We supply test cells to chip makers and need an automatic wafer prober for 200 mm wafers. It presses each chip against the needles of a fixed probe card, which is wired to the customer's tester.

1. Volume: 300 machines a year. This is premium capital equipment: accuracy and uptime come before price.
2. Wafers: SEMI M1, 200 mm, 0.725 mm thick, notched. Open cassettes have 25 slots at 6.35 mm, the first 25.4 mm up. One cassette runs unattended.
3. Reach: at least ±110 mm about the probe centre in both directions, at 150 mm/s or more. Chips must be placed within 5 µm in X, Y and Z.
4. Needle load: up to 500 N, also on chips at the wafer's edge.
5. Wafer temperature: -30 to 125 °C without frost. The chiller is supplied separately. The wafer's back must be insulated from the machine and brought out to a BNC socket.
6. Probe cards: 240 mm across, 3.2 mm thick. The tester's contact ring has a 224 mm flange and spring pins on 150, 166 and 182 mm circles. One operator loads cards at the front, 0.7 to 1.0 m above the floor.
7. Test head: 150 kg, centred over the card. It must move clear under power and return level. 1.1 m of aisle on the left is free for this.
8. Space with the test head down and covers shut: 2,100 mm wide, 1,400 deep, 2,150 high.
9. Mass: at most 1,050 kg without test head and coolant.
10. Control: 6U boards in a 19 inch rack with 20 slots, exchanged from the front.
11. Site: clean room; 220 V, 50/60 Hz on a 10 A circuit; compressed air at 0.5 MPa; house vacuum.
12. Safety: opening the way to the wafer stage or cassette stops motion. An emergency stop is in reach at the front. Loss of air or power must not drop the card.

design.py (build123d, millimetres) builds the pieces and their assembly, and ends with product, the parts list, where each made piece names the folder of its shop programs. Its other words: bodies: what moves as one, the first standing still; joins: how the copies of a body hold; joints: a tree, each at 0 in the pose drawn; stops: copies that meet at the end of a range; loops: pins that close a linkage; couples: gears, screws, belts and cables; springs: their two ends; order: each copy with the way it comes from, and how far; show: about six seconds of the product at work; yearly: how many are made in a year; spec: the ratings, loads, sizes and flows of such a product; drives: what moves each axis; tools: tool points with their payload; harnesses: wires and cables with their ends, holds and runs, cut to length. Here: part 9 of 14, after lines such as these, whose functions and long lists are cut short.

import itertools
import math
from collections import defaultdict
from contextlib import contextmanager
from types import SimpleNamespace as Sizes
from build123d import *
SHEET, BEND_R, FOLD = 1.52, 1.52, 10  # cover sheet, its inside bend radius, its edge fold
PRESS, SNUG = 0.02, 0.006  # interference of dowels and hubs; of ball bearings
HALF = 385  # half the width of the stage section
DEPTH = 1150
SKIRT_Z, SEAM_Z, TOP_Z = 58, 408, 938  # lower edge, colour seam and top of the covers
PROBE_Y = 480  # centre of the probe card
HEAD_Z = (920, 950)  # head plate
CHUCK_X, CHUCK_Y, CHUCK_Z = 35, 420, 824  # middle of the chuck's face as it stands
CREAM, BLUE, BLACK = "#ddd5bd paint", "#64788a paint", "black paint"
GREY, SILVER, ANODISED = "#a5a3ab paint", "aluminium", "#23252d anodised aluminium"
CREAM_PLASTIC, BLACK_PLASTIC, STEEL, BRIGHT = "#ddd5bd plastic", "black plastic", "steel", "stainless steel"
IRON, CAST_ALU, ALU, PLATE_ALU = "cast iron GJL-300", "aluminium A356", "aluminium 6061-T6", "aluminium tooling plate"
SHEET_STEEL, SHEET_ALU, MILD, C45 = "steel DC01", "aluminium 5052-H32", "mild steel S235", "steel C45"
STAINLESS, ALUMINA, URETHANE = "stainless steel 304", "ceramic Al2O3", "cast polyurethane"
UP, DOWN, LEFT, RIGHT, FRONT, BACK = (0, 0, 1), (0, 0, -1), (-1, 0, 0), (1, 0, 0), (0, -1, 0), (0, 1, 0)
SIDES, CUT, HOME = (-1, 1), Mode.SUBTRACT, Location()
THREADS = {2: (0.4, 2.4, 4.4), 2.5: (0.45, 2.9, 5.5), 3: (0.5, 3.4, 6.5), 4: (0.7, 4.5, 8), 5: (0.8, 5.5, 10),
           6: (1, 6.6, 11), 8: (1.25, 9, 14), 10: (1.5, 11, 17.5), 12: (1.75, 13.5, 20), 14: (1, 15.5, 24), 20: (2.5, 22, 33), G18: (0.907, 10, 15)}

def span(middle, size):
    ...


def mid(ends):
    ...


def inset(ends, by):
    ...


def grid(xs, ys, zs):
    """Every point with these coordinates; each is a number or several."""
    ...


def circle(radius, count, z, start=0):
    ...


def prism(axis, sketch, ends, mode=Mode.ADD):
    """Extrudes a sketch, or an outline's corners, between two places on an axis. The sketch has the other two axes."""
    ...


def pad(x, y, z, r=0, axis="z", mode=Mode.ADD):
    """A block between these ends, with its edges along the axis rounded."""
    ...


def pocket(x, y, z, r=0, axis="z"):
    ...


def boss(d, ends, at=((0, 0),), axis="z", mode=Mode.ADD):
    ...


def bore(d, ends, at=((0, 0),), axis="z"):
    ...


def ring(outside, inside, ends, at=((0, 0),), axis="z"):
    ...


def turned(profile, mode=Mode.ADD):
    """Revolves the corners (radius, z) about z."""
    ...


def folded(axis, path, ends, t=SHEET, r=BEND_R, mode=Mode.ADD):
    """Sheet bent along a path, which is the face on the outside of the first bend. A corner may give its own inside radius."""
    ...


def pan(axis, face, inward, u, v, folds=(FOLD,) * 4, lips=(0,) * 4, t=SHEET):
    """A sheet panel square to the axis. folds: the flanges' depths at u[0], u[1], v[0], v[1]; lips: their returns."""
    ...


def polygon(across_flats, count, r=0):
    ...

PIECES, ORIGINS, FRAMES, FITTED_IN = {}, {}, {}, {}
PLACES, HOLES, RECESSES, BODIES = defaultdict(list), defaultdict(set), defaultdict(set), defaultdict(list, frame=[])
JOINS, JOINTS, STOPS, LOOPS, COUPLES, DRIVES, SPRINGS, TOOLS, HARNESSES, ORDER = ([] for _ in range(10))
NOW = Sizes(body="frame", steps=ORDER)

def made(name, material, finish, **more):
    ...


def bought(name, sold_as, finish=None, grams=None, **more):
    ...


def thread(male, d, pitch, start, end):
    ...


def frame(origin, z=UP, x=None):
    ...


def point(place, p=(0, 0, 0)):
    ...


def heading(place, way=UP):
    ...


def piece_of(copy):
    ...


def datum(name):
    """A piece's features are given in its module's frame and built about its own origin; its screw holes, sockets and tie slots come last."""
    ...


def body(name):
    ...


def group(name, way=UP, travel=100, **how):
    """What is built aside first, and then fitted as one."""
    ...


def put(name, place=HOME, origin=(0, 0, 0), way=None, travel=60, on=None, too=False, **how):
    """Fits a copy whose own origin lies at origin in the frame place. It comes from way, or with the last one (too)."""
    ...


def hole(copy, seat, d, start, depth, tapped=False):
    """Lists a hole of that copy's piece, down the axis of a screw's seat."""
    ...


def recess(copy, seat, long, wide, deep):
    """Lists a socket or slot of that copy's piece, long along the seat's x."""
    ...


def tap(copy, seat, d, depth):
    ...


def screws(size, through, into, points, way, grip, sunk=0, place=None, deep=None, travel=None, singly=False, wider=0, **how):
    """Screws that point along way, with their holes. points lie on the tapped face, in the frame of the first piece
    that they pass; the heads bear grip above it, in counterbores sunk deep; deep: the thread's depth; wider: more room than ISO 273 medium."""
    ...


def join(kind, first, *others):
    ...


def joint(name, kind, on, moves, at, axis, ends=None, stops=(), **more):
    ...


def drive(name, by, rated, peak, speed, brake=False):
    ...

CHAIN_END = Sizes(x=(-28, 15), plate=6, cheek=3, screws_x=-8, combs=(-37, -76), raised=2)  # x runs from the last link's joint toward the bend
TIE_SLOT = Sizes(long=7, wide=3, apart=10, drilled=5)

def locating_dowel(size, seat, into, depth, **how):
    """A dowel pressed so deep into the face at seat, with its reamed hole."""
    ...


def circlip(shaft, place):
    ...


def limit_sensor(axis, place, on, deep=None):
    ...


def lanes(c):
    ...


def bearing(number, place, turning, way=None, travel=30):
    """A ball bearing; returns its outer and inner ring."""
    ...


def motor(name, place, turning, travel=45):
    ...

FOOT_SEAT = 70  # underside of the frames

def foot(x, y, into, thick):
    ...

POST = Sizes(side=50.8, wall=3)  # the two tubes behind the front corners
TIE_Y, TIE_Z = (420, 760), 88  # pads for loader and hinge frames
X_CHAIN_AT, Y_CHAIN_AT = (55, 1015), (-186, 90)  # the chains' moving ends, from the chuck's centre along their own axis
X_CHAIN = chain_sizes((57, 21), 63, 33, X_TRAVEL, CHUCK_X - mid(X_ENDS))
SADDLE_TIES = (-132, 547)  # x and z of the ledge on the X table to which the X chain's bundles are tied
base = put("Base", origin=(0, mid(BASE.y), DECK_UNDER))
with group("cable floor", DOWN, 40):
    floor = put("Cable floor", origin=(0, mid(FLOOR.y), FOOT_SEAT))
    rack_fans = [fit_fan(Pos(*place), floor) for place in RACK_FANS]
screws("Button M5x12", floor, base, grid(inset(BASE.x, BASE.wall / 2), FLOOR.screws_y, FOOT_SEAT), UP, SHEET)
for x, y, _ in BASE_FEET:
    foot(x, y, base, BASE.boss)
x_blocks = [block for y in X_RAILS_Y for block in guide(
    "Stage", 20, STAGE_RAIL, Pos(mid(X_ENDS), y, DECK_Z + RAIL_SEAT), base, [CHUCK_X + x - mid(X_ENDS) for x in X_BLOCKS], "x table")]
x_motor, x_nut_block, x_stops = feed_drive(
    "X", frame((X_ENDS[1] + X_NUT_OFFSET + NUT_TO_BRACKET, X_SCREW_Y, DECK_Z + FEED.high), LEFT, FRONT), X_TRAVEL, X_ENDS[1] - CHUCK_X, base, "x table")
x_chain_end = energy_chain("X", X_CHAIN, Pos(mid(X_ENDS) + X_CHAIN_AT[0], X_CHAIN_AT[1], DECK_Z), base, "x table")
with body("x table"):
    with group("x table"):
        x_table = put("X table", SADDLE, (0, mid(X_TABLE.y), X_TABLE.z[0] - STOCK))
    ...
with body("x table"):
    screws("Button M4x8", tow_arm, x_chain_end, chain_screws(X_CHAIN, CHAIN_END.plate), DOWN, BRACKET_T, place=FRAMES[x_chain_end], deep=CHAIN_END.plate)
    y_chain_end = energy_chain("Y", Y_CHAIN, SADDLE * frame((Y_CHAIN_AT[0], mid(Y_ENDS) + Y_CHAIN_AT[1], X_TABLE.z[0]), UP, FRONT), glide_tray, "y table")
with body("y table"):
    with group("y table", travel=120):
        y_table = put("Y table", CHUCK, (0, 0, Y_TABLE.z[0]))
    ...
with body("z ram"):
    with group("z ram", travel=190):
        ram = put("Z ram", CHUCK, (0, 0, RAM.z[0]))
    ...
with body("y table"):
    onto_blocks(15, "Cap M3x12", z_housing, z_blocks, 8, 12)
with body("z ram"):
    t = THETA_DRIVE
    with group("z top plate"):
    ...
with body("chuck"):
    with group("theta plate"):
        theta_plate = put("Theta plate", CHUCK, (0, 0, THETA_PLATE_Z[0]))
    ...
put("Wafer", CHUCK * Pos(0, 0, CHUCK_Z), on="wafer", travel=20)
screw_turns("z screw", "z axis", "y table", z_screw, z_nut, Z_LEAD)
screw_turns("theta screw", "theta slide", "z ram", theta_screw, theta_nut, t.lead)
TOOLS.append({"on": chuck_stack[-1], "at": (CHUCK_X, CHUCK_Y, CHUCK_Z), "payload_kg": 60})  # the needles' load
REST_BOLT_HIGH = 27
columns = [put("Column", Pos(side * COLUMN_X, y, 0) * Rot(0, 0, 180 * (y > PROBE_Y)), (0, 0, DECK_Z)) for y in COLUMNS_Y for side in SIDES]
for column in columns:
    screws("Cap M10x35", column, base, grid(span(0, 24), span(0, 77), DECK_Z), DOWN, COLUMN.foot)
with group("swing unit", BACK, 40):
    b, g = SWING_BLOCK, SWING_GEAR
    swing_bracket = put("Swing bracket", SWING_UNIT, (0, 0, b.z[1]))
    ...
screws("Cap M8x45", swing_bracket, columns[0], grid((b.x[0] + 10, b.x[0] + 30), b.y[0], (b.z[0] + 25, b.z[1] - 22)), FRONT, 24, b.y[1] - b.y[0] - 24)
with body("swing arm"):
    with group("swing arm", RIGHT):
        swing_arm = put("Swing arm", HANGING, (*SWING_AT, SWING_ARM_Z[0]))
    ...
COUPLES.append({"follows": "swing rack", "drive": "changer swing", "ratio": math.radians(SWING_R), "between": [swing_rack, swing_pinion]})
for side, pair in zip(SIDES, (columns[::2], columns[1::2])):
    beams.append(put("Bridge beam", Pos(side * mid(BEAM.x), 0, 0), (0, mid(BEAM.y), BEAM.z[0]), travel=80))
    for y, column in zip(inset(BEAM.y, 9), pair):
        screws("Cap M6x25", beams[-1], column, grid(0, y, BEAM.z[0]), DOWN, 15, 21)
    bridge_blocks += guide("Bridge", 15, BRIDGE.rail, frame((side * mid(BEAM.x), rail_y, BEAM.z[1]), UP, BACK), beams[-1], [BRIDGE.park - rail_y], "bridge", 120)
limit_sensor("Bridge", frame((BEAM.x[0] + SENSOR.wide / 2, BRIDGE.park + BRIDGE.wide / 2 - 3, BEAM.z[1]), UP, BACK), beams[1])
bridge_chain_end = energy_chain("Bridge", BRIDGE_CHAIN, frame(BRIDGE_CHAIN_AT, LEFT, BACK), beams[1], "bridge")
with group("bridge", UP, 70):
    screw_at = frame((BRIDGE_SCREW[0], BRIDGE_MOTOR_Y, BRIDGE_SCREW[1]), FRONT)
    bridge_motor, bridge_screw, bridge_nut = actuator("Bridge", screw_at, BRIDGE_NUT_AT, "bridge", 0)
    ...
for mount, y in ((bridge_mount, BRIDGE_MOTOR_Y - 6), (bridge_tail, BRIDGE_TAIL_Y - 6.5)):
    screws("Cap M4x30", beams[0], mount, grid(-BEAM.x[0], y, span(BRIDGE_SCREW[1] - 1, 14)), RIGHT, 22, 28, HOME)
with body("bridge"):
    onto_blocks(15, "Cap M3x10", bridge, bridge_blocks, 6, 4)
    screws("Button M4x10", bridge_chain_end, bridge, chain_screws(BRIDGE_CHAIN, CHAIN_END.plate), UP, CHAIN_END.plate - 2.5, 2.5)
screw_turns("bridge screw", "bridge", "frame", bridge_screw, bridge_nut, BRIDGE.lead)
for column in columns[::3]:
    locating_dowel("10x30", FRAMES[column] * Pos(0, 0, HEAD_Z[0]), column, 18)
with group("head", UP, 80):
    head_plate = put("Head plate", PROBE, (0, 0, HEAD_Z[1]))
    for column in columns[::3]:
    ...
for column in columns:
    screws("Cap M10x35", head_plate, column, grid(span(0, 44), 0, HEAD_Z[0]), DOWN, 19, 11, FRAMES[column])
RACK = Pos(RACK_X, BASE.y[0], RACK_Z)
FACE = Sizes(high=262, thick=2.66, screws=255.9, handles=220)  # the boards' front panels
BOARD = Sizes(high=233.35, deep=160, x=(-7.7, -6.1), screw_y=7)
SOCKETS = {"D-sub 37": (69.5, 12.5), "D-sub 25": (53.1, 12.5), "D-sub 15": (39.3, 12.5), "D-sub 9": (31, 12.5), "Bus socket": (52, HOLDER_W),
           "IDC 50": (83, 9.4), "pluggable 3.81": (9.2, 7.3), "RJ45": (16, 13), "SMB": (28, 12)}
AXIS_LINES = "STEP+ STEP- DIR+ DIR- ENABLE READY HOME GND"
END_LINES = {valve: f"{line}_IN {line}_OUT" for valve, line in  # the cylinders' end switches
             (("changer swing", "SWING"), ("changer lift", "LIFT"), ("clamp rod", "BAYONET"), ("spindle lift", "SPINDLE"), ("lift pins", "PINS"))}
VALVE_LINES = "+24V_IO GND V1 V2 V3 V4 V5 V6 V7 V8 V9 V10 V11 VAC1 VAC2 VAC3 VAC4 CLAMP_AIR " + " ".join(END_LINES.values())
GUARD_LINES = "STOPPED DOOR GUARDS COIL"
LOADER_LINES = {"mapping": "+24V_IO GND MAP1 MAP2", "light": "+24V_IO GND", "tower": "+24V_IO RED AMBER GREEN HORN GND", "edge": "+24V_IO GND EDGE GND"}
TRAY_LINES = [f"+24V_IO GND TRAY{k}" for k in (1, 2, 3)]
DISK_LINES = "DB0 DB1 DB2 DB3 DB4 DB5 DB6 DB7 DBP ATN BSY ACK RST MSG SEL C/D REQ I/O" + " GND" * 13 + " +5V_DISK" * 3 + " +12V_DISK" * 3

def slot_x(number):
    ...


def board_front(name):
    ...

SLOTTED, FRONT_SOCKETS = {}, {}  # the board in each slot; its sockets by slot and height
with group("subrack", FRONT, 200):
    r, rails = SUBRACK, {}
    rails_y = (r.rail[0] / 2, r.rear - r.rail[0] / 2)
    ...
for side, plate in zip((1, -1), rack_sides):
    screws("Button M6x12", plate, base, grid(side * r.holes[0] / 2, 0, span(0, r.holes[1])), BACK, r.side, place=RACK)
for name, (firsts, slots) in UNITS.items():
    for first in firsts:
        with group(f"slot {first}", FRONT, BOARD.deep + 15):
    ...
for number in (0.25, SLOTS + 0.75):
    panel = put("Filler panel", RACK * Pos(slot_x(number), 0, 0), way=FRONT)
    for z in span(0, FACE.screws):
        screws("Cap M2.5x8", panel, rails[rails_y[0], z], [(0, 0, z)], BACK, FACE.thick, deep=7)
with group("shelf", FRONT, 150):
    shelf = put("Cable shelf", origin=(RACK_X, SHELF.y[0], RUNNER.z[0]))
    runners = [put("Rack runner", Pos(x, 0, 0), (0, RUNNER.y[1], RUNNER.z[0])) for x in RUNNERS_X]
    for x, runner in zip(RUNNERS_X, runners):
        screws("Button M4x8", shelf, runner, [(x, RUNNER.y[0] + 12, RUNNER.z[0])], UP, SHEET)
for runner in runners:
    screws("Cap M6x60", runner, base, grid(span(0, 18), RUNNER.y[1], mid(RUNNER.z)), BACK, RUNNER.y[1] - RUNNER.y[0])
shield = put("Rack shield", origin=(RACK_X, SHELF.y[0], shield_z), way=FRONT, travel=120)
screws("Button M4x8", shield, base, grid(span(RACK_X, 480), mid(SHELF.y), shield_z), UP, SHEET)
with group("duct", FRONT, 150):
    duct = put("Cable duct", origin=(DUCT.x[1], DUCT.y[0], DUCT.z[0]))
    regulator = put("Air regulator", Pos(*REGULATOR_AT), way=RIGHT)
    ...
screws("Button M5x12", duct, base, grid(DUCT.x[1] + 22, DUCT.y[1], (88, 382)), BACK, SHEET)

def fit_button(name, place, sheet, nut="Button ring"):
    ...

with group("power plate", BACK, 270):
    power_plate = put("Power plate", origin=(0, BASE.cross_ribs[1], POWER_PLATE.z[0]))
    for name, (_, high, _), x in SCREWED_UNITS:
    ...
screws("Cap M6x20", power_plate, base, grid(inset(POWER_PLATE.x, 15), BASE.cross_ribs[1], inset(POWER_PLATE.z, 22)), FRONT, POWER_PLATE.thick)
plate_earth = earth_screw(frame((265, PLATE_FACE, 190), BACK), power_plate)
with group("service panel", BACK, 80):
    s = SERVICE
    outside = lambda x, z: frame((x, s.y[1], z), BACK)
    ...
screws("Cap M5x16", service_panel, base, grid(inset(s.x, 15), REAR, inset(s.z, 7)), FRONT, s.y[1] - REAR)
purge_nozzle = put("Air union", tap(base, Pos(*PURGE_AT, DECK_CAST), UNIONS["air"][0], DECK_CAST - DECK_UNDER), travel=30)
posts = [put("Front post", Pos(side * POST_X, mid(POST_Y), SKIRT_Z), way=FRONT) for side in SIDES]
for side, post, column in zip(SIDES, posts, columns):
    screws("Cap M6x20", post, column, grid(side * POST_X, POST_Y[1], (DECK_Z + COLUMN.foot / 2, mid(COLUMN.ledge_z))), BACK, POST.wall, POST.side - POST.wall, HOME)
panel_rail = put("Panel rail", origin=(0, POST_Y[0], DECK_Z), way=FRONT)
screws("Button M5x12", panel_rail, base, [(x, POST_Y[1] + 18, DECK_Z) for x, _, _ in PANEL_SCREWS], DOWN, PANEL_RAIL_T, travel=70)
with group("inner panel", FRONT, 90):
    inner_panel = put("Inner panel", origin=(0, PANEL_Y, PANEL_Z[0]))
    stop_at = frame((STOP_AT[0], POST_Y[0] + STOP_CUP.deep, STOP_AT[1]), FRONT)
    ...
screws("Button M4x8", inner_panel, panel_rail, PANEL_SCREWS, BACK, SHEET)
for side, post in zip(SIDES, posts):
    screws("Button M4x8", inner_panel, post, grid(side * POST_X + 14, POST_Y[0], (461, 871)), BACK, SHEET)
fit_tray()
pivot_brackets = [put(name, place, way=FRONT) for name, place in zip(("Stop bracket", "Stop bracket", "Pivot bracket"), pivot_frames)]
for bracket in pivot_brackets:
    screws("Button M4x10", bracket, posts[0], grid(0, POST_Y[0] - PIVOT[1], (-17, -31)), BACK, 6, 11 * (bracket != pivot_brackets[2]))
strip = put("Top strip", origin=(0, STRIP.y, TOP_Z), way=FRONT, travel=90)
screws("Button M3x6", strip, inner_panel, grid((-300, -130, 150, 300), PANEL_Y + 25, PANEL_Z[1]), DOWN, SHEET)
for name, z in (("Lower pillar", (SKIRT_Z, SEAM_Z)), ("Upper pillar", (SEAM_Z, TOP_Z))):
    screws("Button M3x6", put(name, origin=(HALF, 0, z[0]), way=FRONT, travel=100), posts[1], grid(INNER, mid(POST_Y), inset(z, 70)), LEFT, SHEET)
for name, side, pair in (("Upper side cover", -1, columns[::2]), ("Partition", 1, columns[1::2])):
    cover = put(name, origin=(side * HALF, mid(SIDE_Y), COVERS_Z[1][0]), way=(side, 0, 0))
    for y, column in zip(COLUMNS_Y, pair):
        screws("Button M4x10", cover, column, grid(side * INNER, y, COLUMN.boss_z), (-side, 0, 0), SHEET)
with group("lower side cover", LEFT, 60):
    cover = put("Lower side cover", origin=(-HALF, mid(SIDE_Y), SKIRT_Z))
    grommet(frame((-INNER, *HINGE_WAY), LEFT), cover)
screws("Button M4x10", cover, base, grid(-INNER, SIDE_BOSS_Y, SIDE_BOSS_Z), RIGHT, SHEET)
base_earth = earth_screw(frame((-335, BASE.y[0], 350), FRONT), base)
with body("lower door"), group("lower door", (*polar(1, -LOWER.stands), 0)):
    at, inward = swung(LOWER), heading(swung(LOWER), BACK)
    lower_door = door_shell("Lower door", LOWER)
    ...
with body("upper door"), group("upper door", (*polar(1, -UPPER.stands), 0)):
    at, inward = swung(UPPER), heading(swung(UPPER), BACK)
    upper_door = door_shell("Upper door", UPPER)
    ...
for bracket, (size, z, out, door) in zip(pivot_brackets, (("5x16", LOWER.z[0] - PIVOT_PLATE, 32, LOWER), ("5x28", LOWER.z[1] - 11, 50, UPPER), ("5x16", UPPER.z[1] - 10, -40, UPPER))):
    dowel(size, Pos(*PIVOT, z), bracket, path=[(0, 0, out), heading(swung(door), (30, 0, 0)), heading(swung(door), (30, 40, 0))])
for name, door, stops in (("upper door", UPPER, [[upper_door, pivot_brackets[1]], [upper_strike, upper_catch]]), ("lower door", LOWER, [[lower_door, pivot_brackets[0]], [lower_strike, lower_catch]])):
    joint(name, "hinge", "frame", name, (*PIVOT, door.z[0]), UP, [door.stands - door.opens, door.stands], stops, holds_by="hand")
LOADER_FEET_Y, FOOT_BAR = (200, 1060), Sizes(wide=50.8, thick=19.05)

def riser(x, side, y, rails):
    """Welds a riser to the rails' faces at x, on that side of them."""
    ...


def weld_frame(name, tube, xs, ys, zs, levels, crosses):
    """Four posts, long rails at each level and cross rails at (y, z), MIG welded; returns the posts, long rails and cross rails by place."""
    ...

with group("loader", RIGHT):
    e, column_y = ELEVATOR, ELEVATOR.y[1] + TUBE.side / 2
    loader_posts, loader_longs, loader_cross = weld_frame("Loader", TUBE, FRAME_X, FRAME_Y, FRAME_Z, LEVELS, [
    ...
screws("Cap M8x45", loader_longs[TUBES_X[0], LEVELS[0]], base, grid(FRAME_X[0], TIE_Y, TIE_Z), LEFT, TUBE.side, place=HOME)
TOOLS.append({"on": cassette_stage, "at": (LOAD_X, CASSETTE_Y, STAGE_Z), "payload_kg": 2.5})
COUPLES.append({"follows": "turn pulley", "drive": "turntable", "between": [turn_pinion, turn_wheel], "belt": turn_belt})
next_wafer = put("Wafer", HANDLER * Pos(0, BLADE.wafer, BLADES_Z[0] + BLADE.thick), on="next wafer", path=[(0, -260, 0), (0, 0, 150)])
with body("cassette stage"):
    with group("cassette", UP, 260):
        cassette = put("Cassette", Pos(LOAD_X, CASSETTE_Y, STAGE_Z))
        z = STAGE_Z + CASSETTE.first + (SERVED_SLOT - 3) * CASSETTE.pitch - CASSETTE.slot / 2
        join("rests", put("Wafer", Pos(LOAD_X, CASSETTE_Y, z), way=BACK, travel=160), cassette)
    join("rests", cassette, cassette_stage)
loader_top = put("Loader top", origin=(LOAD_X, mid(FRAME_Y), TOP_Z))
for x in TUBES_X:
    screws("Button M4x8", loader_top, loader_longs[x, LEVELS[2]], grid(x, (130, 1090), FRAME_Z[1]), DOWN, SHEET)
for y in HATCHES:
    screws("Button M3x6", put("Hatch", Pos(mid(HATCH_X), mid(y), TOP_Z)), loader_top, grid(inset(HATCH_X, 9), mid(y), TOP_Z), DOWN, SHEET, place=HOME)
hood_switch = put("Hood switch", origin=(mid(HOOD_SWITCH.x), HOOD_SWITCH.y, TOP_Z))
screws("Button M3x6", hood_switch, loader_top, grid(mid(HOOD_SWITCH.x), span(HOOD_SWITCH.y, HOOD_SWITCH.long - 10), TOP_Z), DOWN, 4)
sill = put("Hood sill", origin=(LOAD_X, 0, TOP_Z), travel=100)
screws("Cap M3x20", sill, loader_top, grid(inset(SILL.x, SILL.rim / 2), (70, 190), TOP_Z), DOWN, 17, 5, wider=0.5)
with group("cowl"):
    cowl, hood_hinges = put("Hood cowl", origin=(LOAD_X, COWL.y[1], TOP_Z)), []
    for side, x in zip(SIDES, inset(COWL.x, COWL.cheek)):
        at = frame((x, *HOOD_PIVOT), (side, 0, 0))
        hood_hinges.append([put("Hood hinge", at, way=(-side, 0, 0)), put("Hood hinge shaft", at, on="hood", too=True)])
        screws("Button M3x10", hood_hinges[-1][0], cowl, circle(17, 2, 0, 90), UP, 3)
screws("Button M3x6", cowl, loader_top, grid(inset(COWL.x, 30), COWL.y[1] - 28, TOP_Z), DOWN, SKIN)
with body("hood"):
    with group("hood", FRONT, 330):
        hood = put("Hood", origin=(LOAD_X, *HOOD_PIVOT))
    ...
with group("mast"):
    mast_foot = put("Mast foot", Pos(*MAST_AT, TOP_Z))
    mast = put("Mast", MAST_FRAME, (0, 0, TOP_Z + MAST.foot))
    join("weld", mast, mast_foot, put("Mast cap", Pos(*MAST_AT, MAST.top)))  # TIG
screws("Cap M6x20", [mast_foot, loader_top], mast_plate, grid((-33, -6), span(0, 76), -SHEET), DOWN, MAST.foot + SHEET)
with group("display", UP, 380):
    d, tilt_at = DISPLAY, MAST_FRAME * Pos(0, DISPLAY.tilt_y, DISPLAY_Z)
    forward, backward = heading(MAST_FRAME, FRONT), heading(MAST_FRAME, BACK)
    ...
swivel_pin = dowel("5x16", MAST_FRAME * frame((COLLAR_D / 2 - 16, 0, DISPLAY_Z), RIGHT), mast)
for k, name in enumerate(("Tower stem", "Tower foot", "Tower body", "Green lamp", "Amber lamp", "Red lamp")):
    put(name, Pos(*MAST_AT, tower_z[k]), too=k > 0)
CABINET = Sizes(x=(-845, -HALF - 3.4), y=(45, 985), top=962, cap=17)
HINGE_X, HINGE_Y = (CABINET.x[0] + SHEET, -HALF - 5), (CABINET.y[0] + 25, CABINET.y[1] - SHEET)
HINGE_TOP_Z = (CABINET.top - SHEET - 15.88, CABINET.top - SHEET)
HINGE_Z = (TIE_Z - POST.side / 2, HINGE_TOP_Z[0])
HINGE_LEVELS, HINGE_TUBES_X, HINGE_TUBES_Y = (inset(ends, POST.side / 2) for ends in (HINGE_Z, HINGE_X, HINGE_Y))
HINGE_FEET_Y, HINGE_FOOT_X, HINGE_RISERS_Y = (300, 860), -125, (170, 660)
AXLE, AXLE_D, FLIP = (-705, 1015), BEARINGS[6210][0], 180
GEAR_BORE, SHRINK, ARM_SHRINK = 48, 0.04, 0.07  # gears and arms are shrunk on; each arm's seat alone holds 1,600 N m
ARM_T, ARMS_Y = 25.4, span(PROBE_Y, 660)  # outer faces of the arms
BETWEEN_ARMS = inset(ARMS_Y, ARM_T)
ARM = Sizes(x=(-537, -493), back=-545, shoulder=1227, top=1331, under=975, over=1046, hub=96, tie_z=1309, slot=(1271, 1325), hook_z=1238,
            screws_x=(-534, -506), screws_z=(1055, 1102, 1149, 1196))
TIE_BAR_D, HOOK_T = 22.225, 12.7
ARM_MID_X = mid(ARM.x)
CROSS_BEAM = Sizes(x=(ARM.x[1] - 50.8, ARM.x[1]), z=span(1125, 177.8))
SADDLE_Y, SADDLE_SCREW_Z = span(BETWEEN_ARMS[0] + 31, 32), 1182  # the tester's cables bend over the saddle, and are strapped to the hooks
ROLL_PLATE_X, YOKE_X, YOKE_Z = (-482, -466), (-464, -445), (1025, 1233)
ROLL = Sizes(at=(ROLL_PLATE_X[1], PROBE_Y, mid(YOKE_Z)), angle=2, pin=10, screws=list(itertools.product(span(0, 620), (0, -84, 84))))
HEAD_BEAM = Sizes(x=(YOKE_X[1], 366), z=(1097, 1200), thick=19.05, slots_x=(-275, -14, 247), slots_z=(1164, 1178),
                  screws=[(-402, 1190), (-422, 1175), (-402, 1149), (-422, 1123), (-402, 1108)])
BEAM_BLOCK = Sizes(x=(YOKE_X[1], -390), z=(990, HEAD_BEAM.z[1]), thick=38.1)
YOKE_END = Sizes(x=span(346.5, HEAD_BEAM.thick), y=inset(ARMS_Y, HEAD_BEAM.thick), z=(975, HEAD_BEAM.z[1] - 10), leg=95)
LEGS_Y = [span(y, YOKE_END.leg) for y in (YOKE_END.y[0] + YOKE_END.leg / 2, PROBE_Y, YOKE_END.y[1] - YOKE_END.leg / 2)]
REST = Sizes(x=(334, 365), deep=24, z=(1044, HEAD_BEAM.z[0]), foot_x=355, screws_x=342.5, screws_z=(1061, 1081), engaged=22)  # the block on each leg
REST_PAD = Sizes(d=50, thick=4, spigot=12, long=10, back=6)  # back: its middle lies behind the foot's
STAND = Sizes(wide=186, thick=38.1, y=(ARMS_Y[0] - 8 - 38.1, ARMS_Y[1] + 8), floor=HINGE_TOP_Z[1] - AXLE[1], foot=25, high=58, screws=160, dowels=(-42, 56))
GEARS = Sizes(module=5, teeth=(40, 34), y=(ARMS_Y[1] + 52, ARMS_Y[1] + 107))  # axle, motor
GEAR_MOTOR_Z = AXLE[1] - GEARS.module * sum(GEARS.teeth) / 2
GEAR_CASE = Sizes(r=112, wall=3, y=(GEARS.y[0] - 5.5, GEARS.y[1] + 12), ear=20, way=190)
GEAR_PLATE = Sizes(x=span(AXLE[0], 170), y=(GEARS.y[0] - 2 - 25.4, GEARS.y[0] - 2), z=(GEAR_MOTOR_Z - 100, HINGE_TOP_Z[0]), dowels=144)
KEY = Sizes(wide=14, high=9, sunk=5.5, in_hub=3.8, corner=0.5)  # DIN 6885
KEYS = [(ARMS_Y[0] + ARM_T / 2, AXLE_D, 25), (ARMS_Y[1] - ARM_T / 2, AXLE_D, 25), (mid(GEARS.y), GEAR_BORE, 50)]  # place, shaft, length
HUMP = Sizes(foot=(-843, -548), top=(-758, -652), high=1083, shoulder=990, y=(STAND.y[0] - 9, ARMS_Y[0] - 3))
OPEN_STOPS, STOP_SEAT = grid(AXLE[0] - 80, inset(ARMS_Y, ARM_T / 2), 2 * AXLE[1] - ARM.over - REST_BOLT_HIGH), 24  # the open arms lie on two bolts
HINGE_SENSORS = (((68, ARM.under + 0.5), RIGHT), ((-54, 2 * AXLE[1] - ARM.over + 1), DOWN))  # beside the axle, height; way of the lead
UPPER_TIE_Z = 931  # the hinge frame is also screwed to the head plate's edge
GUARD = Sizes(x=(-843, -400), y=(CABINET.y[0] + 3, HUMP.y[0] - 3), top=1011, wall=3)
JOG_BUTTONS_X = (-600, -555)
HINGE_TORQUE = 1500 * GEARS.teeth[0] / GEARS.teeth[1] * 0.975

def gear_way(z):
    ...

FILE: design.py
@made("Head beam", "structural steel S355", GREY)
def make_head_beam():
    b, y = HEAD_BEAM, span(0, HEAD_BEAM.thick)
    with BuildPart() as p, datum("Head beam"):
        pad(b.x, y, b.z)
        for z in b.slots_z:  # the test head bolts on at either height
            bore(16, y, [(x, z) for x in b.slots_x], "y")
    return p.part


@bought("Rest bolt", "stop bolt M12 x 40 with lock nut", "blackened steel", 55, threads=[thread(True, 12, 1.75, (0, 0, 0), (0, 0, -20))])
def make_rest_bolt():
    high = REST_BOLT_HIGH
    with BuildPart() as p:
        boss(12, (-20, high - 8))
        prism("z", polygon(18, 6), (high - 8, high))
        prism("z", polygon(18, 6), (0, 6))  # lock nut
    return p.part


@made("Yoke end", "structural steel S355", GREY)
def make_yoke_end():
    e = YOKE_END
    with BuildPart() as p, datum("Yoke end"):  # ties the beams' tips, and carries the rests on three legs
        pad(e.x, e.y, (HEAD_BEAM.z[0], e.z[1]))
        for y in LEGS_Y:
            pad(e.x, y, e.z, 8, "x")
    return p.part


@made("Rest block", ALU, SILVER)
def make_rest_block():
    with BuildPart() as p, datum("Rest block"):
        pad(REST.x, (-REST.deep, 0), REST.z)
    return p.part


@bought("Rest foot", "levelling screw M12 x 100 with pad 22 and lock nut", "blackened steel", 95, threads=[thread(True, 12, 1.75, (0, 0, 0), (0, 0, -REST.engaged))])
def make_rest_foot():
    sole = REST.z[0] - HEAD_Z[1] - REST_PAD.thick
    with BuildPart() as p:
        turned([(0, -REST.engaged), (6, -REST.engaged), (6, 54), (4, 58), (4, sole - 12), (11, sole - 4), (11, sole), (0, sole)])
        prism("z", polygon(18, 6), (0, 6))  # lock nut
    return p.part


@made("Rest pad", "stainless steel 303", BRIGHT)
def make_rest_pad():
    r, spigot = REST_PAD, (REST_PAD.spigot + 2 * PRESS) / 2
    with BuildPart() as p:
        turned([(0, -r.long), (spigot - 0.5, -r.long), (spigot, 1 - r.long), (spigot, 0), (r.d / 2, 0), (r.d / 2, r.thick - 1), (r.d / 2 - 1, r.thick), (0, r.thick)])
    return p.part


@made("Cabinet front", SHEET_STEEL, BLUE)
def make_cabinet_front():
    c = CABINET
    with BuildPart() as p, datum("Cabinet front"):
        pan("y", c.y[0], 1, c.x, (SKIRT_Z, c.top - c.cap - 1), (HINGE_Y[0] - c.y[0],) * 3 + (0,), (32, 32, 0, 0))
    return p.part


@made("Cabinet side", SHEET_STEEL, BLUE)
def make_cabinet_side():
    c = CABINET
    with BuildPart() as p, datum("Cabinet side"):  # wraps round the rear
        folded("z", [(c.x[0], HINGE_Y[0] + 1), (c.x[0], c.y[1]), (c.x[1], c.y[1])], (SKIRT_Z, c.top - c.cap - 1))
    return p.part


@made("Cabinet cap", SHEET_STEEL, CREAM)
def make_cabinet_cap():
    c, z = CABINET, (HINGE_TOP_Z[1], CABINET.top)
    with BuildPart() as p, datum("Cabinet cap"):
        pan("z", c.top, -1, c.x, c.y, (c.cap,) * 4)
        gear_way(z)
        for y in STAND.y:
            pocket(span(AXLE[0], STAND.wide + 4), (y - 2, y + STAND.thick + 6), z)
        bore(16.2, z, [(x, mid(GUARD.y)) for x in JOG_BUTTONS_X])
        bore(STOP_SEAT, z, OPEN_STOPS)
    return p.part


@made("Front hump", URETHANE, "#b9b2a8 plastic")
def make_front_hump():
    h, z = HUMP, CABINET.top
    with BuildPart() as p, datum("Front hump"):  # covers the front axle stand
        for less, mode in ((0, Mode.ADD), (3, CUT)):
            ends = (h.y[0] + less, h.y[1])
            prism("y", [(h.foot[0] + less, z + less), (h.foot[1] - 2.2 * less, z + less), (h.top[1] - less / 2, h.high - less, 12 - less),
                        (h.top[0] + less / 2, h.high - less, 12 - less), (h.foot[0] + less, h.shoulder - less / 2, 12 - less)], ends, mode)
        pocket(span(AXLE[0], STAND.wide + 8), ends, (z, z + 3))
    return p.part


@made("Rear hump", URETHANE, "#b9b2a8 plastic")
def make_rear_hump():
    c, z = GEAR_CASE, CABINET.top
    arch = lambda r: [(AXLE[0] - r, z), (AXLE[0] + r, z), (AXLE[0] + r, AXLE[1] + r, r), (AXLE[0] - r, AXLE[1] + r, r)]
    with BuildPart() as p, datum("Rear hump"):  # shuts the axle gear in; the rear stand covers the axle's slot
        prism("y", arch(c.r), c.y)
        pad(span(AXLE[0], 2 * (c.r + c.ear)), span(mid(c.y), 30), (z, z + c.wall), 6)
        prism("y", arch(c.r - c.wall), inset(c.y, c.wall), CUT)
        prism("y", arch(AXLE_D / 2 + 2), (c.y[0], c.y[0] + c.wall), CUT)
    return p.part


@made("Frame spacer", MILD, "blackened steel")
def make_frame_spacer():
    with BuildPart() as p:  # faced to the gap once the hinge stands level
        ring(22, THREADS[10][1], (0, -HALF - HINGE_X[1]))
    return p.part


def guard_path():
    (left, right), z = GUARD.x, CABINET.top
    return [(left + 70, z), (left - 6, z, 4), (left + 34, GUARD.top, 7), (right - 6, GUARD.top, 11), (right, z, 4), (right - 70, z)]


@made("Jog guard", "acrylic", "#8a6a50 clear")
def make_jog_guard():
    g = GUARD
    with BuildPart() as p, datum("Jog guard"):
        folded("y", guard_path(), (g.y[0] + g.wall, g.y[1]), g.wall)
        pocket(inset(JOG_BUTTONS_X, -35), (g.y[0] + 6 * g.wall, g.y[1] + 10), (g.top - g.wall, g.top), 6)  # way for a finger
    return p.part


@made("Guard front", "acrylic", "#8a6a50 clear")
def make_guard_front():
    g = GUARD
    with BuildPart() as p, datum("Guard front"):
        prism("y", [(x, z, r + g.wall) for x, z, r in guard_path()[1:-1]], (g.y[0], g.y[0] + g.wall))
    return p.part


def parallel_key(shaft, z, d, long):
    name = f"Key {KEY.wide}x{KEY.high}x{long}"
    bought(name, f"parallel key DIN 6885 A {KEY.wide} x {KEY.high} x {long}", STEEL, long - 3)
    join("press", put(name, FRAMES[shaft] * Pos(d / 2 - KEY.sunk, 0, z), way=RIGHT), shaft)

with group("hinge", LEFT):
    hinge_posts, hinge_longs, _ = weld_frame("Hinge", POST, HINGE_X, HINGE_Y, HINGE_Z, HINGE_LEVELS, [(y, z) for y in HINGE_TUBES_Y for z in (HINGE_LEVELS[0], 560)])
    hinge_risers = [riser(HINGE_X[1] - POST.side, -1, y, [hinge_longs[HINGE_TUBES_X[1], z] for z in HINGE_LEVELS]) for y in HINGE_RISERS_Y]
    foot_bars = [join("weld", put("Hinge foot bar", Pos(mid(HINGE_X), y, FOOT_SEAT), way=DOWN), *(hinge_longs[x, HINGE_LEVELS[0]] for x in HINGE_TUBES_X)) for y in HINGE_FEET_Y]
    top_plate = join("weld", put("Hinge top plate", origin=(mid(HINGE_X), PROBE_Y, HINGE_TOP_Z[0])), *(hinge_longs[x, HINGE_LEVELS[1]] for x in HINGE_TUBES_X))
    for y, bar in zip(HINGE_FEET_Y, foot_bars):
        foot(mid(HINGE_X) + HINGE_FOOT_X, y, bar, FOOT_BAR.thick)
    motor_at = frame((AXLE[0], GEAR_PLATE.y[0], GEAR_MOTOR_Z), BACK)
    with group("hinge drive", path=[(0, 0, -90), (-300, 0, 0)]):
        gear_plate = put("Gear plate", origin=point(motor_at))
        hinge_motor = motor("Hinge", motor_at, "hinge motor", 100)
        screws("Cap M12x40", gear_plate, hinge_motor[0], circle(80, 6, 0, 0)[1:3] + circle(80, 6, 0, 0)[4:], DOWN, 13, 12.4, motor_at)
        motor_gear = join("press", put("Motor gear", frame((AXLE[0], GEARS.y[0], GEAR_MOTOR_Z), BACK), on="hinge motor"), hinge_motor[1])
    screws("Cap M10x35", top_plate, gear_plate, grid([AXLE[0] + x for x in (-52, -16, 16, 52)], mid(GEAR_PLATE.y), HINGE_TOP_Z[0]), DOWN, 5.5, 10.4)
    for place in grid(span(AXLE[0], GEAR_PLATE.dowels), mid(GEAR_PLATE.y), HINGE_TOP_Z[0]):  # these take the teeth's force
        locating_dowel("10x30", Pos(*place), gear_plate, 16, travel=40)
        hole(top_plate, frame(place, DOWN), 10 + PRESS, 0, HINGE_TOP_Z[1] - HINGE_TOP_Z[0])
    open_stops = []
    for x, y, z in OPEN_STOPS:
        hole(top_plate, Pos(x, y, HINGE_TOP_Z[1]), STOP_SEAT, 0, HINGE_TOP_Z[1] - z)
        open_stops.append(put("Rest bolt", tap(top_plate, Pos(x, y, z), 12, z - HINGE_TOP_Z[0])))
    stand_dowels = grid([AXLE[0] + x for x in STAND.dowels], STAND.y[1] + 8, HINGE_TOP_Z[1])
    for place in stand_dowels:  # and these at the rear stand
        locating_dowel("10x30", Pos(*place), top_plate, HINGE_TOP_Z[1] - HINGE_TOP_Z[0] - 1)
    cabinet_front = put("Cabinet front", origin=(mid(CABINET.x), CABINET.y[0], SKIRT_Z), way=FRONT)
    for x in HINGE_TUBES_X:
        screws("Cap M3x10", hinge_posts[x, HINGE_TUBES_Y[0]], cabinet_front, grid(x, HINGE_Y[0], (180, 820)), FRONT, POST.wall, POST.side - POST.wall, HOME)
    with group("cabinet cap"):
        cap = put("Cabinet cap", origin=(mid(CABINET.x), PROBE_Y, CABINET.top))
        jog_buttons = [fit_button(name, Pos(x, mid(GUARD.y), CABINET.top), SHEET) for name, x in zip(("On button", "Off button"), JOG_BUTTONS_X)]
        guard = put("Jog guard", origin=(mid(GUARD.x), GUARD.y[0], CABINET.top))
        screws("Button M3x6", guard, cap, grid(inset(GUARD.x, 58), GUARD.y[1] - 12, CABINET.top), DOWN, GUARD.wall)
        join("glue", put("Guard front", origin=ORIGINS["Jog guard"], way=FRONT), guard)
    screws("Button M4x8", cap, top_plate, grid(inset(HINGE_X, 40), span(PROBE_Y, 400), HINGE_TOP_Z[1]), DOWN, SHEET)
    with body("test head arm"), group("arms", UP, 140):
        axle_at = frame((AXLE[0], 0, AXLE[1]), BACK)
        axle = put("Hinge axle", axle_at, (0, 0, PROBE_Y))
        arms, stands = [], []
        for side, (y, *sizes) in zip(SIDES, KEYS):
            parallel_key(axle, y, *sizes)
            arms.append(join("press", put("Hinge arm", Pos(0, y, 0), (AXLE[0], 0, AXLE[1]), (0, side, 0), 150), axle))
            if side < 0:
                cross_beam = put("Cross beam", origin=(CROSS_BEAM.x[1], PROBE_Y, mid(CROSS_BEAM.z)), way=RIGHT)
                tie_bar = put("Tie bar", frame((ARM_MID_X, BETWEEN_ARMS[0], ARM.tie_z), BACK), way=UP)
        for side, arm, inner_y, outer_y in zip(SIDES, arms, BETWEEN_ARMS, ARMS_Y):
            out = (0, side, 0)
            screws("Cap M8x45", arm, cross_beam, grid(ARM.screws_x, inner_y, ARM.screws_z), (0, -side, 0), ARM_T, place=HOME)
            screws("Cap M12x40", [], tie_bar, [(ARM_MID_X, inner_y, ARM.tie_z)], (0, -side, 0), ARM_T, place=HOME)
            hook = put("Strap hook", Pos(0, inner_y - side * HOOK_T / 2, 0), (ARM_MID_X, 0, ARM.hook_z), LEFT)
            screws("Cap M12x40", arm, hook, [(ARM_MID_X, inner_y, ARM.hook_z)], (0, -side, 0), ARM_T, place=HOME, deep=HOOK_T)
            put("Axle spacer", frame((AXLE[0], outer_y, AXLE[1]), out), travel=120)
            with body("frame"):
                outer, inner = bearing(6210, frame((AXLE[0], outer_y + 8 * side, AXLE[1]), out), "test head arm", travel=120)
            join("press", inner, axle)
            with body("frame"), group(f"axle stand {len(stands) + 1}", out, 120):
                stands.append(join("press", put("Axle stand", Pos(AXLE[0], outer_y + 8 * side, AXLE[1]) * Rot(0, 0, 90 + 90 * side)), outer))
                for (x, z), way in HINGE_SENSORS * (side > 0):  # the arm's edge reaches each in the last degree before its stop
                    limit_sensor("Hinge", frame((AXLE[0] + x, STAND.y[1], z), FRONT, way), stands[1])
        for place in stand_dowels:
            hole(stands[1], frame(place, DOWN), 10 + PRESS, 0, 17)
        parallel_key(axle, *KEYS[2])
        axle_gear = join("press", put("Axle gear", axle_at * Pos(0, 0, GEARS.y[0])), axle)
        circlip(GEAR_BORE, axle_at * Pos(0, 0, GEARS.y[1]))
    for stand in stands:
        screws("Cap M12x40", stand, top_plate, grid(span(0, STAND.screws), -STAND.thick / 2, STAND.floor), DOWN, STAND.foot)
    for name, y, side, apart in (("Front hump", HUMP.y, -1, 226), ("Rear hump", GEAR_CASE.y, 1, 2 * GEAR_CASE.r + GEAR_CASE.ear)):
        cover = put(name, origin=(AXLE[0], y[side > 0], CABINET.top), travel=130)
        screws("Button M4x10", [cover, cap], top_plate, grid(span(AXLE[0], apart), mid(y), HINGE_TOP_Z[1]), DOWN, 3 + SHEET, 100 * (side < 0))
screws("Cap M10x35", hinge_longs[HINGE_TUBES_X[1], HINGE_LEVELS[0]], base, grid(HINGE_X[1], TIE_Y, TIE_Z), RIGHT, POST.wall, POST.side - POST.wall, HOME, 36)
for place in grid(-HALF, HINGE_FEET_Y, UPPER_TIE_Z):
    put("Frame spacer", frame(place, LEFT), way=BACK, travel=DEPTH + 20 - place[1])
    screws("Cap M10x35", hinge_longs[HINGE_TUBES_X[1], HINGE_LEVELS[1]], head_plate, [place], RIGHT, POST.wall - HALF - HINGE_X[1], POST.side - POST.wall, HOME)
BEAMS_Y, rest_pads, rest_feet = inset(ARMS_Y, HEAD_BEAM.thick / 2), [], []
for y, _ in LEGS_Y:
    pad_at = Pos(REST.foot_x, y - REST.deep / 2 + REST_PAD.back, HEAD_Z[1])
    hole(head_plate, pad_at, REST_PAD.spigot, 0, REST_PAD.long + 2)
    rest_pads.append(join("press", put("Rest pad", pad_at), head_plate))
with body("test head arm"):
    saddle_at = (CROSS_BEAM.x[0], mid(SADDLE_Y), SADDLE_SCREW_Z)
    screws("Cap M8x25", put("Cable saddle", origin=saddle_at, way=LEFT), cross_beam, [saddle_at], RIGHT, 10, 9)
    with body("yoke"), group("yoke", UP, 260):
        yoke = put("Yoke plate", origin=(YOKE_X[1], PROBE_Y, mid(YOKE_Z)))
        beam_blocks = []
        for y in inset(YOKE_END.y, BEAM_BLOCK.thick / 2):
            beam_blocks.append(put("Beam block", Pos(0, y, 0), (BEAM_BLOCK.x[0], 0, BEAM_BLOCK.z[0]), RIGHT))
            screws("Cap M10x35", yoke, beam_blocks[-1], grid(YOKE_X[1], y, (1060, 1190)), RIGHT, 8, 13)
            put("Rest bolt", tap(beam_blocks[-1], frame((BEAM_BLOCK.x[1] - 18, y, BEAM_BLOCK.z[0]), DOWN), 12, 30))
        with group("beams", RIGHT):
            yoke_end = put("Yoke end", origin=(YOKE_END.x[0], PROBE_Y, HEAD_BEAM.z[0]))
            head_beams = [join("weld", put("Head beam", Pos(0, y, 0), (HEAD_BEAM.x[0], 0, HEAD_BEAM.z[0]), (0, side, 0)), yoke_end) for side, y in zip(SIDES, BEAMS_Y)]
        for side, beam, block, face_y in zip(SIDES, head_beams, beam_blocks, YOKE_END.y):
            screws("Cap M10x35", beam, block, [(x, face_y, z) for x, z in HEAD_BEAM.screws], (0, -side, 0), HEAD_BEAM.thick, place=HOME, deep=BEAM_BLOCK.thick)
        for y, _ in LEGS_Y:
            block = put("Rest block", Pos(0, y, 0), (REST.foot_x, 0, REST.z[0]), FRONT, 30)
            screws("Cap M5x30", block, yoke_end, grid(REST.screws_x, 0, REST.screws_z), BACK, REST.deep - 5, 5)
            rest_feet.append(put("Rest foot", tap(block, frame((REST.foot_x, y - REST.deep / 2, REST.z[0]), DOWN), 12, REST.engaged + 14)))
        locating_dowel("10x30", frame(ROLL.at, LEFT), yoke, 15)
        roll_plate = put("Roll plate", origin=ROLL.at, way=LEFT, on="test head arm")
        roll_screws = []
        for y, z in ROLL.screws:
            seat = tap(yoke, Pos(0, y, z) * frame(ROLL.at, LEFT), 10, YOKE_X[1] - ROLL_PLATE_X[1])
            roll_screws.append(put("Roll screw", seat * Pos(0, 0, ROLL_PLATE_X[1] - ROLL_PLATE_X[0]), too=bool(roll_screws)))
    screws("Cap M12x40", cross_beam, roll_plate, grid(CROSS_BEAM.x[1], span(PROBE_Y, 470), inset(CROSS_BEAM.z, 24)), RIGHT, 20, CROSS_BEAM.x[1] - CROSS_BEAM.x[0] - 20,
           deep=ROLL_PLATE_X[1] - CROSS_BEAM.x[1])
joint("test head", "hinge", "frame", "test head arm", (AXLE[0], STAND.y[0] + STAND.thick - 8, AXLE[1]), FRONT, [0, FLIP], [[rest_feet[0], rest_pads[0]], [arms[0], open_stops[0]]])
joint("head roll", "hinge", "test head arm", "yoke", ROLL.at, RIGHT, [-ROLL.angle, ROLL.angle], [[roll_screws[0], roll_plate]] * 2, after={"test head": 20}, holds_by=[yoke, roll_plate])
joint("hinge motor", "hinge", "frame", "hinge motor", point(motor_at), FRONT)
COUPLES.append({"follows": "hinge motor", "drive": "test head", "ratio": -GEARS.teeth[0] / GEARS.teeth[1], "between": [motor_gear, axle_gear]})
drive("test head", hinge_motor, HINGE_TORQUE, 1.5 * HINGE_TORQUE, 7, brake=True)
TOOLS.append({"on": head_beams[0], "at": (HEAD_BEAM.slots_x[1], PROBE_Y, mid(HEAD_BEAM.slots_z)), "payload_kg": 150})


# ======================================================================== wiring
# Mains 220 V 7 A: inlet, isolator, breaker, filter. The control supply stands behind the filter, all else behind the contactor:
#   two servo drives 2.8 A (X and Y motors), inverter 2.5 A (hinge motor and brake; a sensor at each end stops it), chuck controller 2.8 A (heater), rack supply 0.8 A.
#   The inverter's relay keeps the heater off while the hinge turns.
# 24 V 10 A from the control supply:
#   over the contactor's third pole to two stepper drives (Z, theta, bridge, elevator; turntable, two forks, spindle), 2 A an axis at most;
#   over 2 A fuses to the contactor's coil (stop, off and on button), the door and hood switches that free the drives, three fans, and the rack's 24 V rail,
#   from which the boards feed valves, sensors, slot indicator and lamp tower.
# 5 V 20 A and 12 V 4 A from the rack supply: backplane, and from there disk drives, cameras, height sensor, touch screen, status display and buzzer.
# Air 0.4 MPa: regulator and manifold to six cylinders and the clamp chamber. Dry air purges the stage.
#   A pilot check valve keeps the chamber shut if air or power fails, and its pressure switch has the control lower Z. Two check valves hold the tray's lift when its air is gone. End switches report to the signal board over the manifold.
# The chuck top floats; its one lead runs to the tester's bias socket on the service panel.
# Vacuum: manifold to chuck, forks and spindle. Coolant from a chiller outside: to the heat sink and back.

# Plugs: a column of pins, the rest of the length, width, depth in the socket, height over it.
PLUGS = {"Micro-Fit": (3, 0.9, 6.9, 6, 8), "Mini-Fit": (4.2, 1.2, 9.6, 9, 11), "Dupont": (2.54, 0, 5.1, 6, 14), "D-sub": (1.39, 5, 9, 6, 34),
         "JST PH": (2, 1.8, 4.5, 4.5, 2.4), "pluggable 3.81": (3.81, 0.8, 11, 6, 10), "IDC": (1.27, 4.5, 6, 6.5, 4.5)}
WIRE_ENDS = {"ferrule": 5, "ring M3": 10, "ring M4": 11, "spade 6.3": 12, "solder": 1}
# Cables and wire sets: kind, outside diameter, lines, amps.
LEADS = {
    "servo": ("4x0.75 screened chain cable", 6.9, "U V W PE", 2.8), "encoder": ("6x0.14 screened chain cable", 5, "+5V GND DATA+ DATA- CLOCK+ CLOCK-", 0.2),
    "braked": ("6x0.34 screened chain cable", 6.5, "A+ A- B+ B- BRAKE GND", 2), "stepper": ("4x0.25 robot cable", 4.6, "A+ A- B+ B-", 1),
    "limit": ("3x0.14 robot cable", 3.8, "+24V GND LIMIT", 0.02), "heater": ("3x0.75 silicone chain cable", 5.7, "L_HEAT N2 PE", 2.8),
    "Pt100": ("4x0.14 screened chain cable", 4, "FEED+ SENSE+ SENSE- FEED-", 0.01), "camera": ("6x0.14 screened chain cable", 5, "+12V GND VIDEO+ VIDEO- SYNC LIGHT", 0.25),
    "gap": ("3x0.14 screened chain cable", 3.5, "+12V GND GAP", 0.03), "hinge": ("6x0.75 screened cable", 8.3, "U V W PE BRAKE+ BRAKE-", 2.5),
    "jog": ("4x0.14 cable", 3.7, "+24V RUN LAMP GND", 0.02), "axis": ("8x0.14 screened cable", 5.4, AXIS_LINES, 0.02),
    "four axes": ("32x0.14 screened cable", 9.1, " ".join(line if line == "GND" else f"{axis}_{line}" for axis in "ABCD" for line in AXIS_LINES.split()), 0.02),
    **{f"{valve} ends": ("3x0.14 PTFE robot cable", 2.7, f"+24V_IO {lines}", 0.01) for valve, lines in END_LINES.items()},
    "bias": ("1x0.25 screened PTFE chain cable", 2.5, "CHUCK_BIAS", 0.5),
    "valves": ("28x0.14 cable", 8, VALVE_LINES, 0.3), "guards": ("4x0.25 cable", 4.8, GUARD_LINES, 0.01), "free": ("2x0.25 cable", 4, "GUARDS GND", 0.1),
    "stop": ("3x0.25 cable", 4.3, "+24V ARMED STOPPED", 0.25), "off": ("4x0.25 cable", 4.8, "ARMED HOLD +24V GND", 0.25), "on": ("4x0.25 cable", 4.8, "HOLD COIL COIL GND", 0.25),
    "door": ("3x0.25 cable", 4.3, "+24V SHUT DOOR", 0.1), "hood": ("2x0.25 cable", 4, "SHUT GUARDS", 0.1), "fan": ("2x0.25 cable", 4, "+24V GND", 0.13),
    **{name: (f"{len(lines.split())}x0.14 robot cable", 3.2 + len(lines.split()) / 5, lines, 0.17) for name, lines in LOADER_LINES.items()},
    "touch": ("6x0.34 screened cable", 6.5, "TXD1 RXD1 RTS1 CTS1 GND +12V_SCREEN", 1), "status": ("6x0.34 screened cable", 6.5, "TXD2 RXD2 RTS2 CTS2 GND +5V_STATUS", 0.4),
    "video": ("9x0.14 screened grey cable", 7, "RED GND GREEN GND BLUE GND LINE FRAME GND", 0.02), "serial": ("5x0.14 screened grey cable", 5, "TXD4 RXD4 RTS4 CTS4 GND", 0.01),
    "indicator": ("6x0.25 screened grey cable", 6, "RXD TXD GND RTS CTS +24V_IO", 0.05), "disks": ("37x0.14 screened cable", 9, DISK_LINES, 0.5),
    "ribbon": ("ribbon cable 50-way", 1, "", 0),
    "inlet": ("1.5 mm2", 3, "L_IN N_IN", 7), "isolated": ("1.5 mm2", 3, "L N", 7), "fused": ("1.5 mm2", 3, "L0 N0", 7), "filtered": ("1.5 mm2", 3, "L1 N1", 7),
    "standing": ("1.5 mm2", 3, "L1 N1 PE", 1.3), "switched": ("1.5 mm2", 3, "L2 N2", 6), "mains": ("1.5 mm2", 3, "L2 N2 PE", 2.8), "earth": ("2.5 mm2 flex", 3.6, "PE", 0),
    "24 V": ("1.5 mm2", 3, "+24V GND", 4), "plus": ("1.5 mm2", 3, "+24V", 6), "motor plus": ("1.5 mm2", 3, "+24V_MOTORS", 6), "motors": ("1.5 mm2", 3, "+24V_MOTORS GND GUARDS", 4),
    "coil": ("0.75 mm2", 2.3, "HOLD COIL GND", 0.2), "release": ("0.75 mm2", 2.3, "HEAT_FREE GND", 0.01), "5 V": ("4 mm2 flex", 4.3, "+5V GND", 18), "12 V": ("0.75 mm2", 2.3, "+12V GND", 3),
    "rail": ("0.75 mm2", 2.3, "+24V GND", 1), "buzzer": ("AWG24", 1.4, "+12V_IO BUZZER", 0.02), "panel": ("AWG26", 1.2, "+5V_STATUS GND TXD2 RXD2", 0.4),
    **{f"tray {k}": ("3x0.14 PTFE robot cable", 2.7, lines, 0.02) for k, lines in enumerate(TRAY_LINES)},
    "hose 3": ("PU hose 3x2", 3, "", 0), "hose": ("PU hose 4x2.5", 4, "", 0), "hose 6": ("PU hose 6x4", 6, "", 0),
    "coolant": ("PFA hose 8x6", 8, "", 0), "hot hose": ("PFA hose 4x2.5", 4, "", 0), "hot hose 3": ("PFA hose 3x2", 3, "", 0),  # at the chuck, -40 to 150 C
}
READY_MADE = ("four axes", "valves", "disks")  # bought with their units, plugs fitted, pin for pin in the order listed
OWN_LINES = ("servo", "encoder", "braked", "stepper", "limit", "camera", "hinge", "jog", "axis", "video")  # their nets take the name of what they serve
CORE_COLOURS = "white brown green yellow grey pink blue red black violet".split()  # DIN 47100
TIE_MOUNT = Sizes(side=19, base=1.5, high=5)


@bought("Tie mount", "adhesive cable tie mount 19 x 19", "white plastic", 1, material="PA6")
def make_tie_mount():
    m = TIE_MOUNT
    with BuildPart() as p:
        pad(span(0, m.side), span(0, m.side), (0, m.base), 2)
        pad(span(0, TIE_SLOT.long + 4), span(0, TIE_SLOT.apart - TIE_SLOT.wide), (0, m.high))
        pocket(span(0, TIE_SLOT.long), span(0, m.side), (m.base, m.high - m.base))
    return p.part


def listed(vector):
    return [round(v, 3) + 0.0 for v in vector]


def end(copy, by, at, out, row=None, **more):
    """A harness's end on a bought unit, in the unit's frame. A plug gets its socket."""
    place = FRAMES[copy] * frame(at, out, row)
    family, _, pins = by.rpartition(" ")
    if more.pop("socket", True) and family in PLUGS:
        column, rest, wide, deep, _ = PLUGS[family]
        recess(copy, place, round(column * int(pins.split("x")[-1]) + rest + 0.8, 1), wide + 0.8, deep + 0.1)
    return Sizes(place=place, stands=PLUGS[family][-1] if family in PLUGS else WIRE_ENDS.get(by, 0),
                 entry={"on": copy, "by": by, "at": point(place), "out": heading(place), "row": heading(place, RIGHT), **more})


def end_at(copy, by, at, out, row=None, **more):
    """An end that is placed in the machine's frame."""
    own = FRAMES[copy].inverse()
    return end(copy, by, point(own, at), heading(own, out), row and heading(own, row), **more)

def front_end(slot, index, **more):
    """A plug in a board's front socket; the sockets are J3 onward from the top."""
    z, kind = list(board_front(piece_of(SLOTTED[slot]))[0].items())[index]
    family = next(name for name in PLUGS if kind.startswith(name))
    at = point(RACK, (slot_x(slot) + BOARD.x[1] + SOCKETS[kind][1] / 2, -FACE.thick - 6 * (family != "pluggable 3.81"), z))
    plug = end_at(FRONT_SOCKETS.get((slot, z), SLOTTED[slot]), kind, at, FRONT, UP, socket=False, **more)
    if family != "D-sub":
        plug.entry = {"board": SLOTTED[slot], "ref": f"J{3 + index}", "out": FRONT, **more}
    return plug


def bend(x=None, y=None, z=None):
    """A corner of a cable's way. What isn't given stays as it was."""
    return [Sizes(kind="bend", to=(x, y, z))]


def breakout(name, x=None, y=None, z=None):
    return [Sizes(kind="hold", name=name, to=(x, y, z), bed=None)]


def stretch(**how):
    """How the way runs on to the next hold: its cover, its slack for a joint's travel, its length in a chain."""
    return [Sizes(kind="stretch", how=how)]


def bed(copy, normal, level, how="round", thick=0, **more):
    """A face on which bundles are tied: round the piece, through two slots or holes, or to a mount. It gives ties at the places named."""
    def ties(name=None, x=None, y=None, z=None):
        spots = list(itertools.product(*(v if isinstance(v, tuple) else (v,) for v in (x, y, z))))
        return [Sizes(kind="hold", name=name if to is spots[-1] else None, to=to, bed=Sizes(copy=copy, normal=Vector(normal), level=level, how=how, thick=thick, more=more)) for to in spots]
    return ties


def through_chain(name, c, lane, r, first=None, last=None):
    """The ties at both ends of an energy chain, and between them a bundle of about the radius r."""
    place, e, y = FRAMES[f"{name} chain-1"], CHAIN_END, lanes(c)[lane]
    low, high = (e.combs[0], y, e.raised + c.wall), (c.at + e.combs[1], y, c.top + 0.05)
    turn = (high[2] - low[2]) / 2 - r
    fixed, moving = (bed(copy, heading(place, way), Vector(point(place, at)).dot(Vector([abs(v) for v in heading(place)])))(label, *point(place, at))
                     for copy, way, at, label in ((f"{name} chain-1", UP, low, first), (f"{name} chain end-1", DOWN, high, last)))
    fixed[0].along = moving[0].along = Vector(heading(place, RIGHT))
    return fixed + stretch(chain=True, length=2 * (c.bend + c.r - turn) - low[0] - high[0] + math.pi * turn) + moving


def through_x_chain(lane, r):
    """The X chain's bundles pass its moving end, and are tied on the X table's ledge."""
    fixed, run, _ = through_chain("X", X_CHAIN, lane, r, "fixed")
    return [fixed, run] + stretch(slack=X_CHAIN_AT[0] + CHAIN_END.combs[1] - SADDLE_TIES[0] - 4) + on_ledge("ledge", x=CHUCK_X + SADDLE_TIES[0])


def fasten(b, at, along, r):
    """Lays a bundle of the radius r on its bed and gives the bed its slots, holes or mount; returns the bundle's middle and what holds it."""
    if b.how == "grip":
        return at, {"by": b.copy}
    foot = at - b.normal * (at.dot(b.normal) - b.level * sum(b.normal))
    seat, holder = frame(listed(foot), listed(b.normal), listed(along)), b.copy
    for across in span(0, TIE_SLOT.apart):
        if b.how == "slots":
            recess(b.copy, seat * Pos(0, across), TIE_SLOT.long, TIE_SLOT.wide, b.thick)
        if b.how == "holes":
            hole(b.copy, seat * Pos(0, across), TIE_SLOT.drilled, 0, b.thick)
    if b.how == "mount":  # it is stuck on as soon as its piece stands
        holder, steps = join("glue", put("Tie mount", seat, travel=10, on=next(name for name, members in BODIES.items() if b.copy in members)), b.copy), FITTED_IN[b.copy]
        steps.insert(1 + next(k for k, step in enumerate(steps) if b.copy in step.get("put", ())), NOW.steps.pop())
    return foot + b.normal * (r + TIE_MOUNT.high * (b.how == "mount")), {"tie": holder, **b.more}
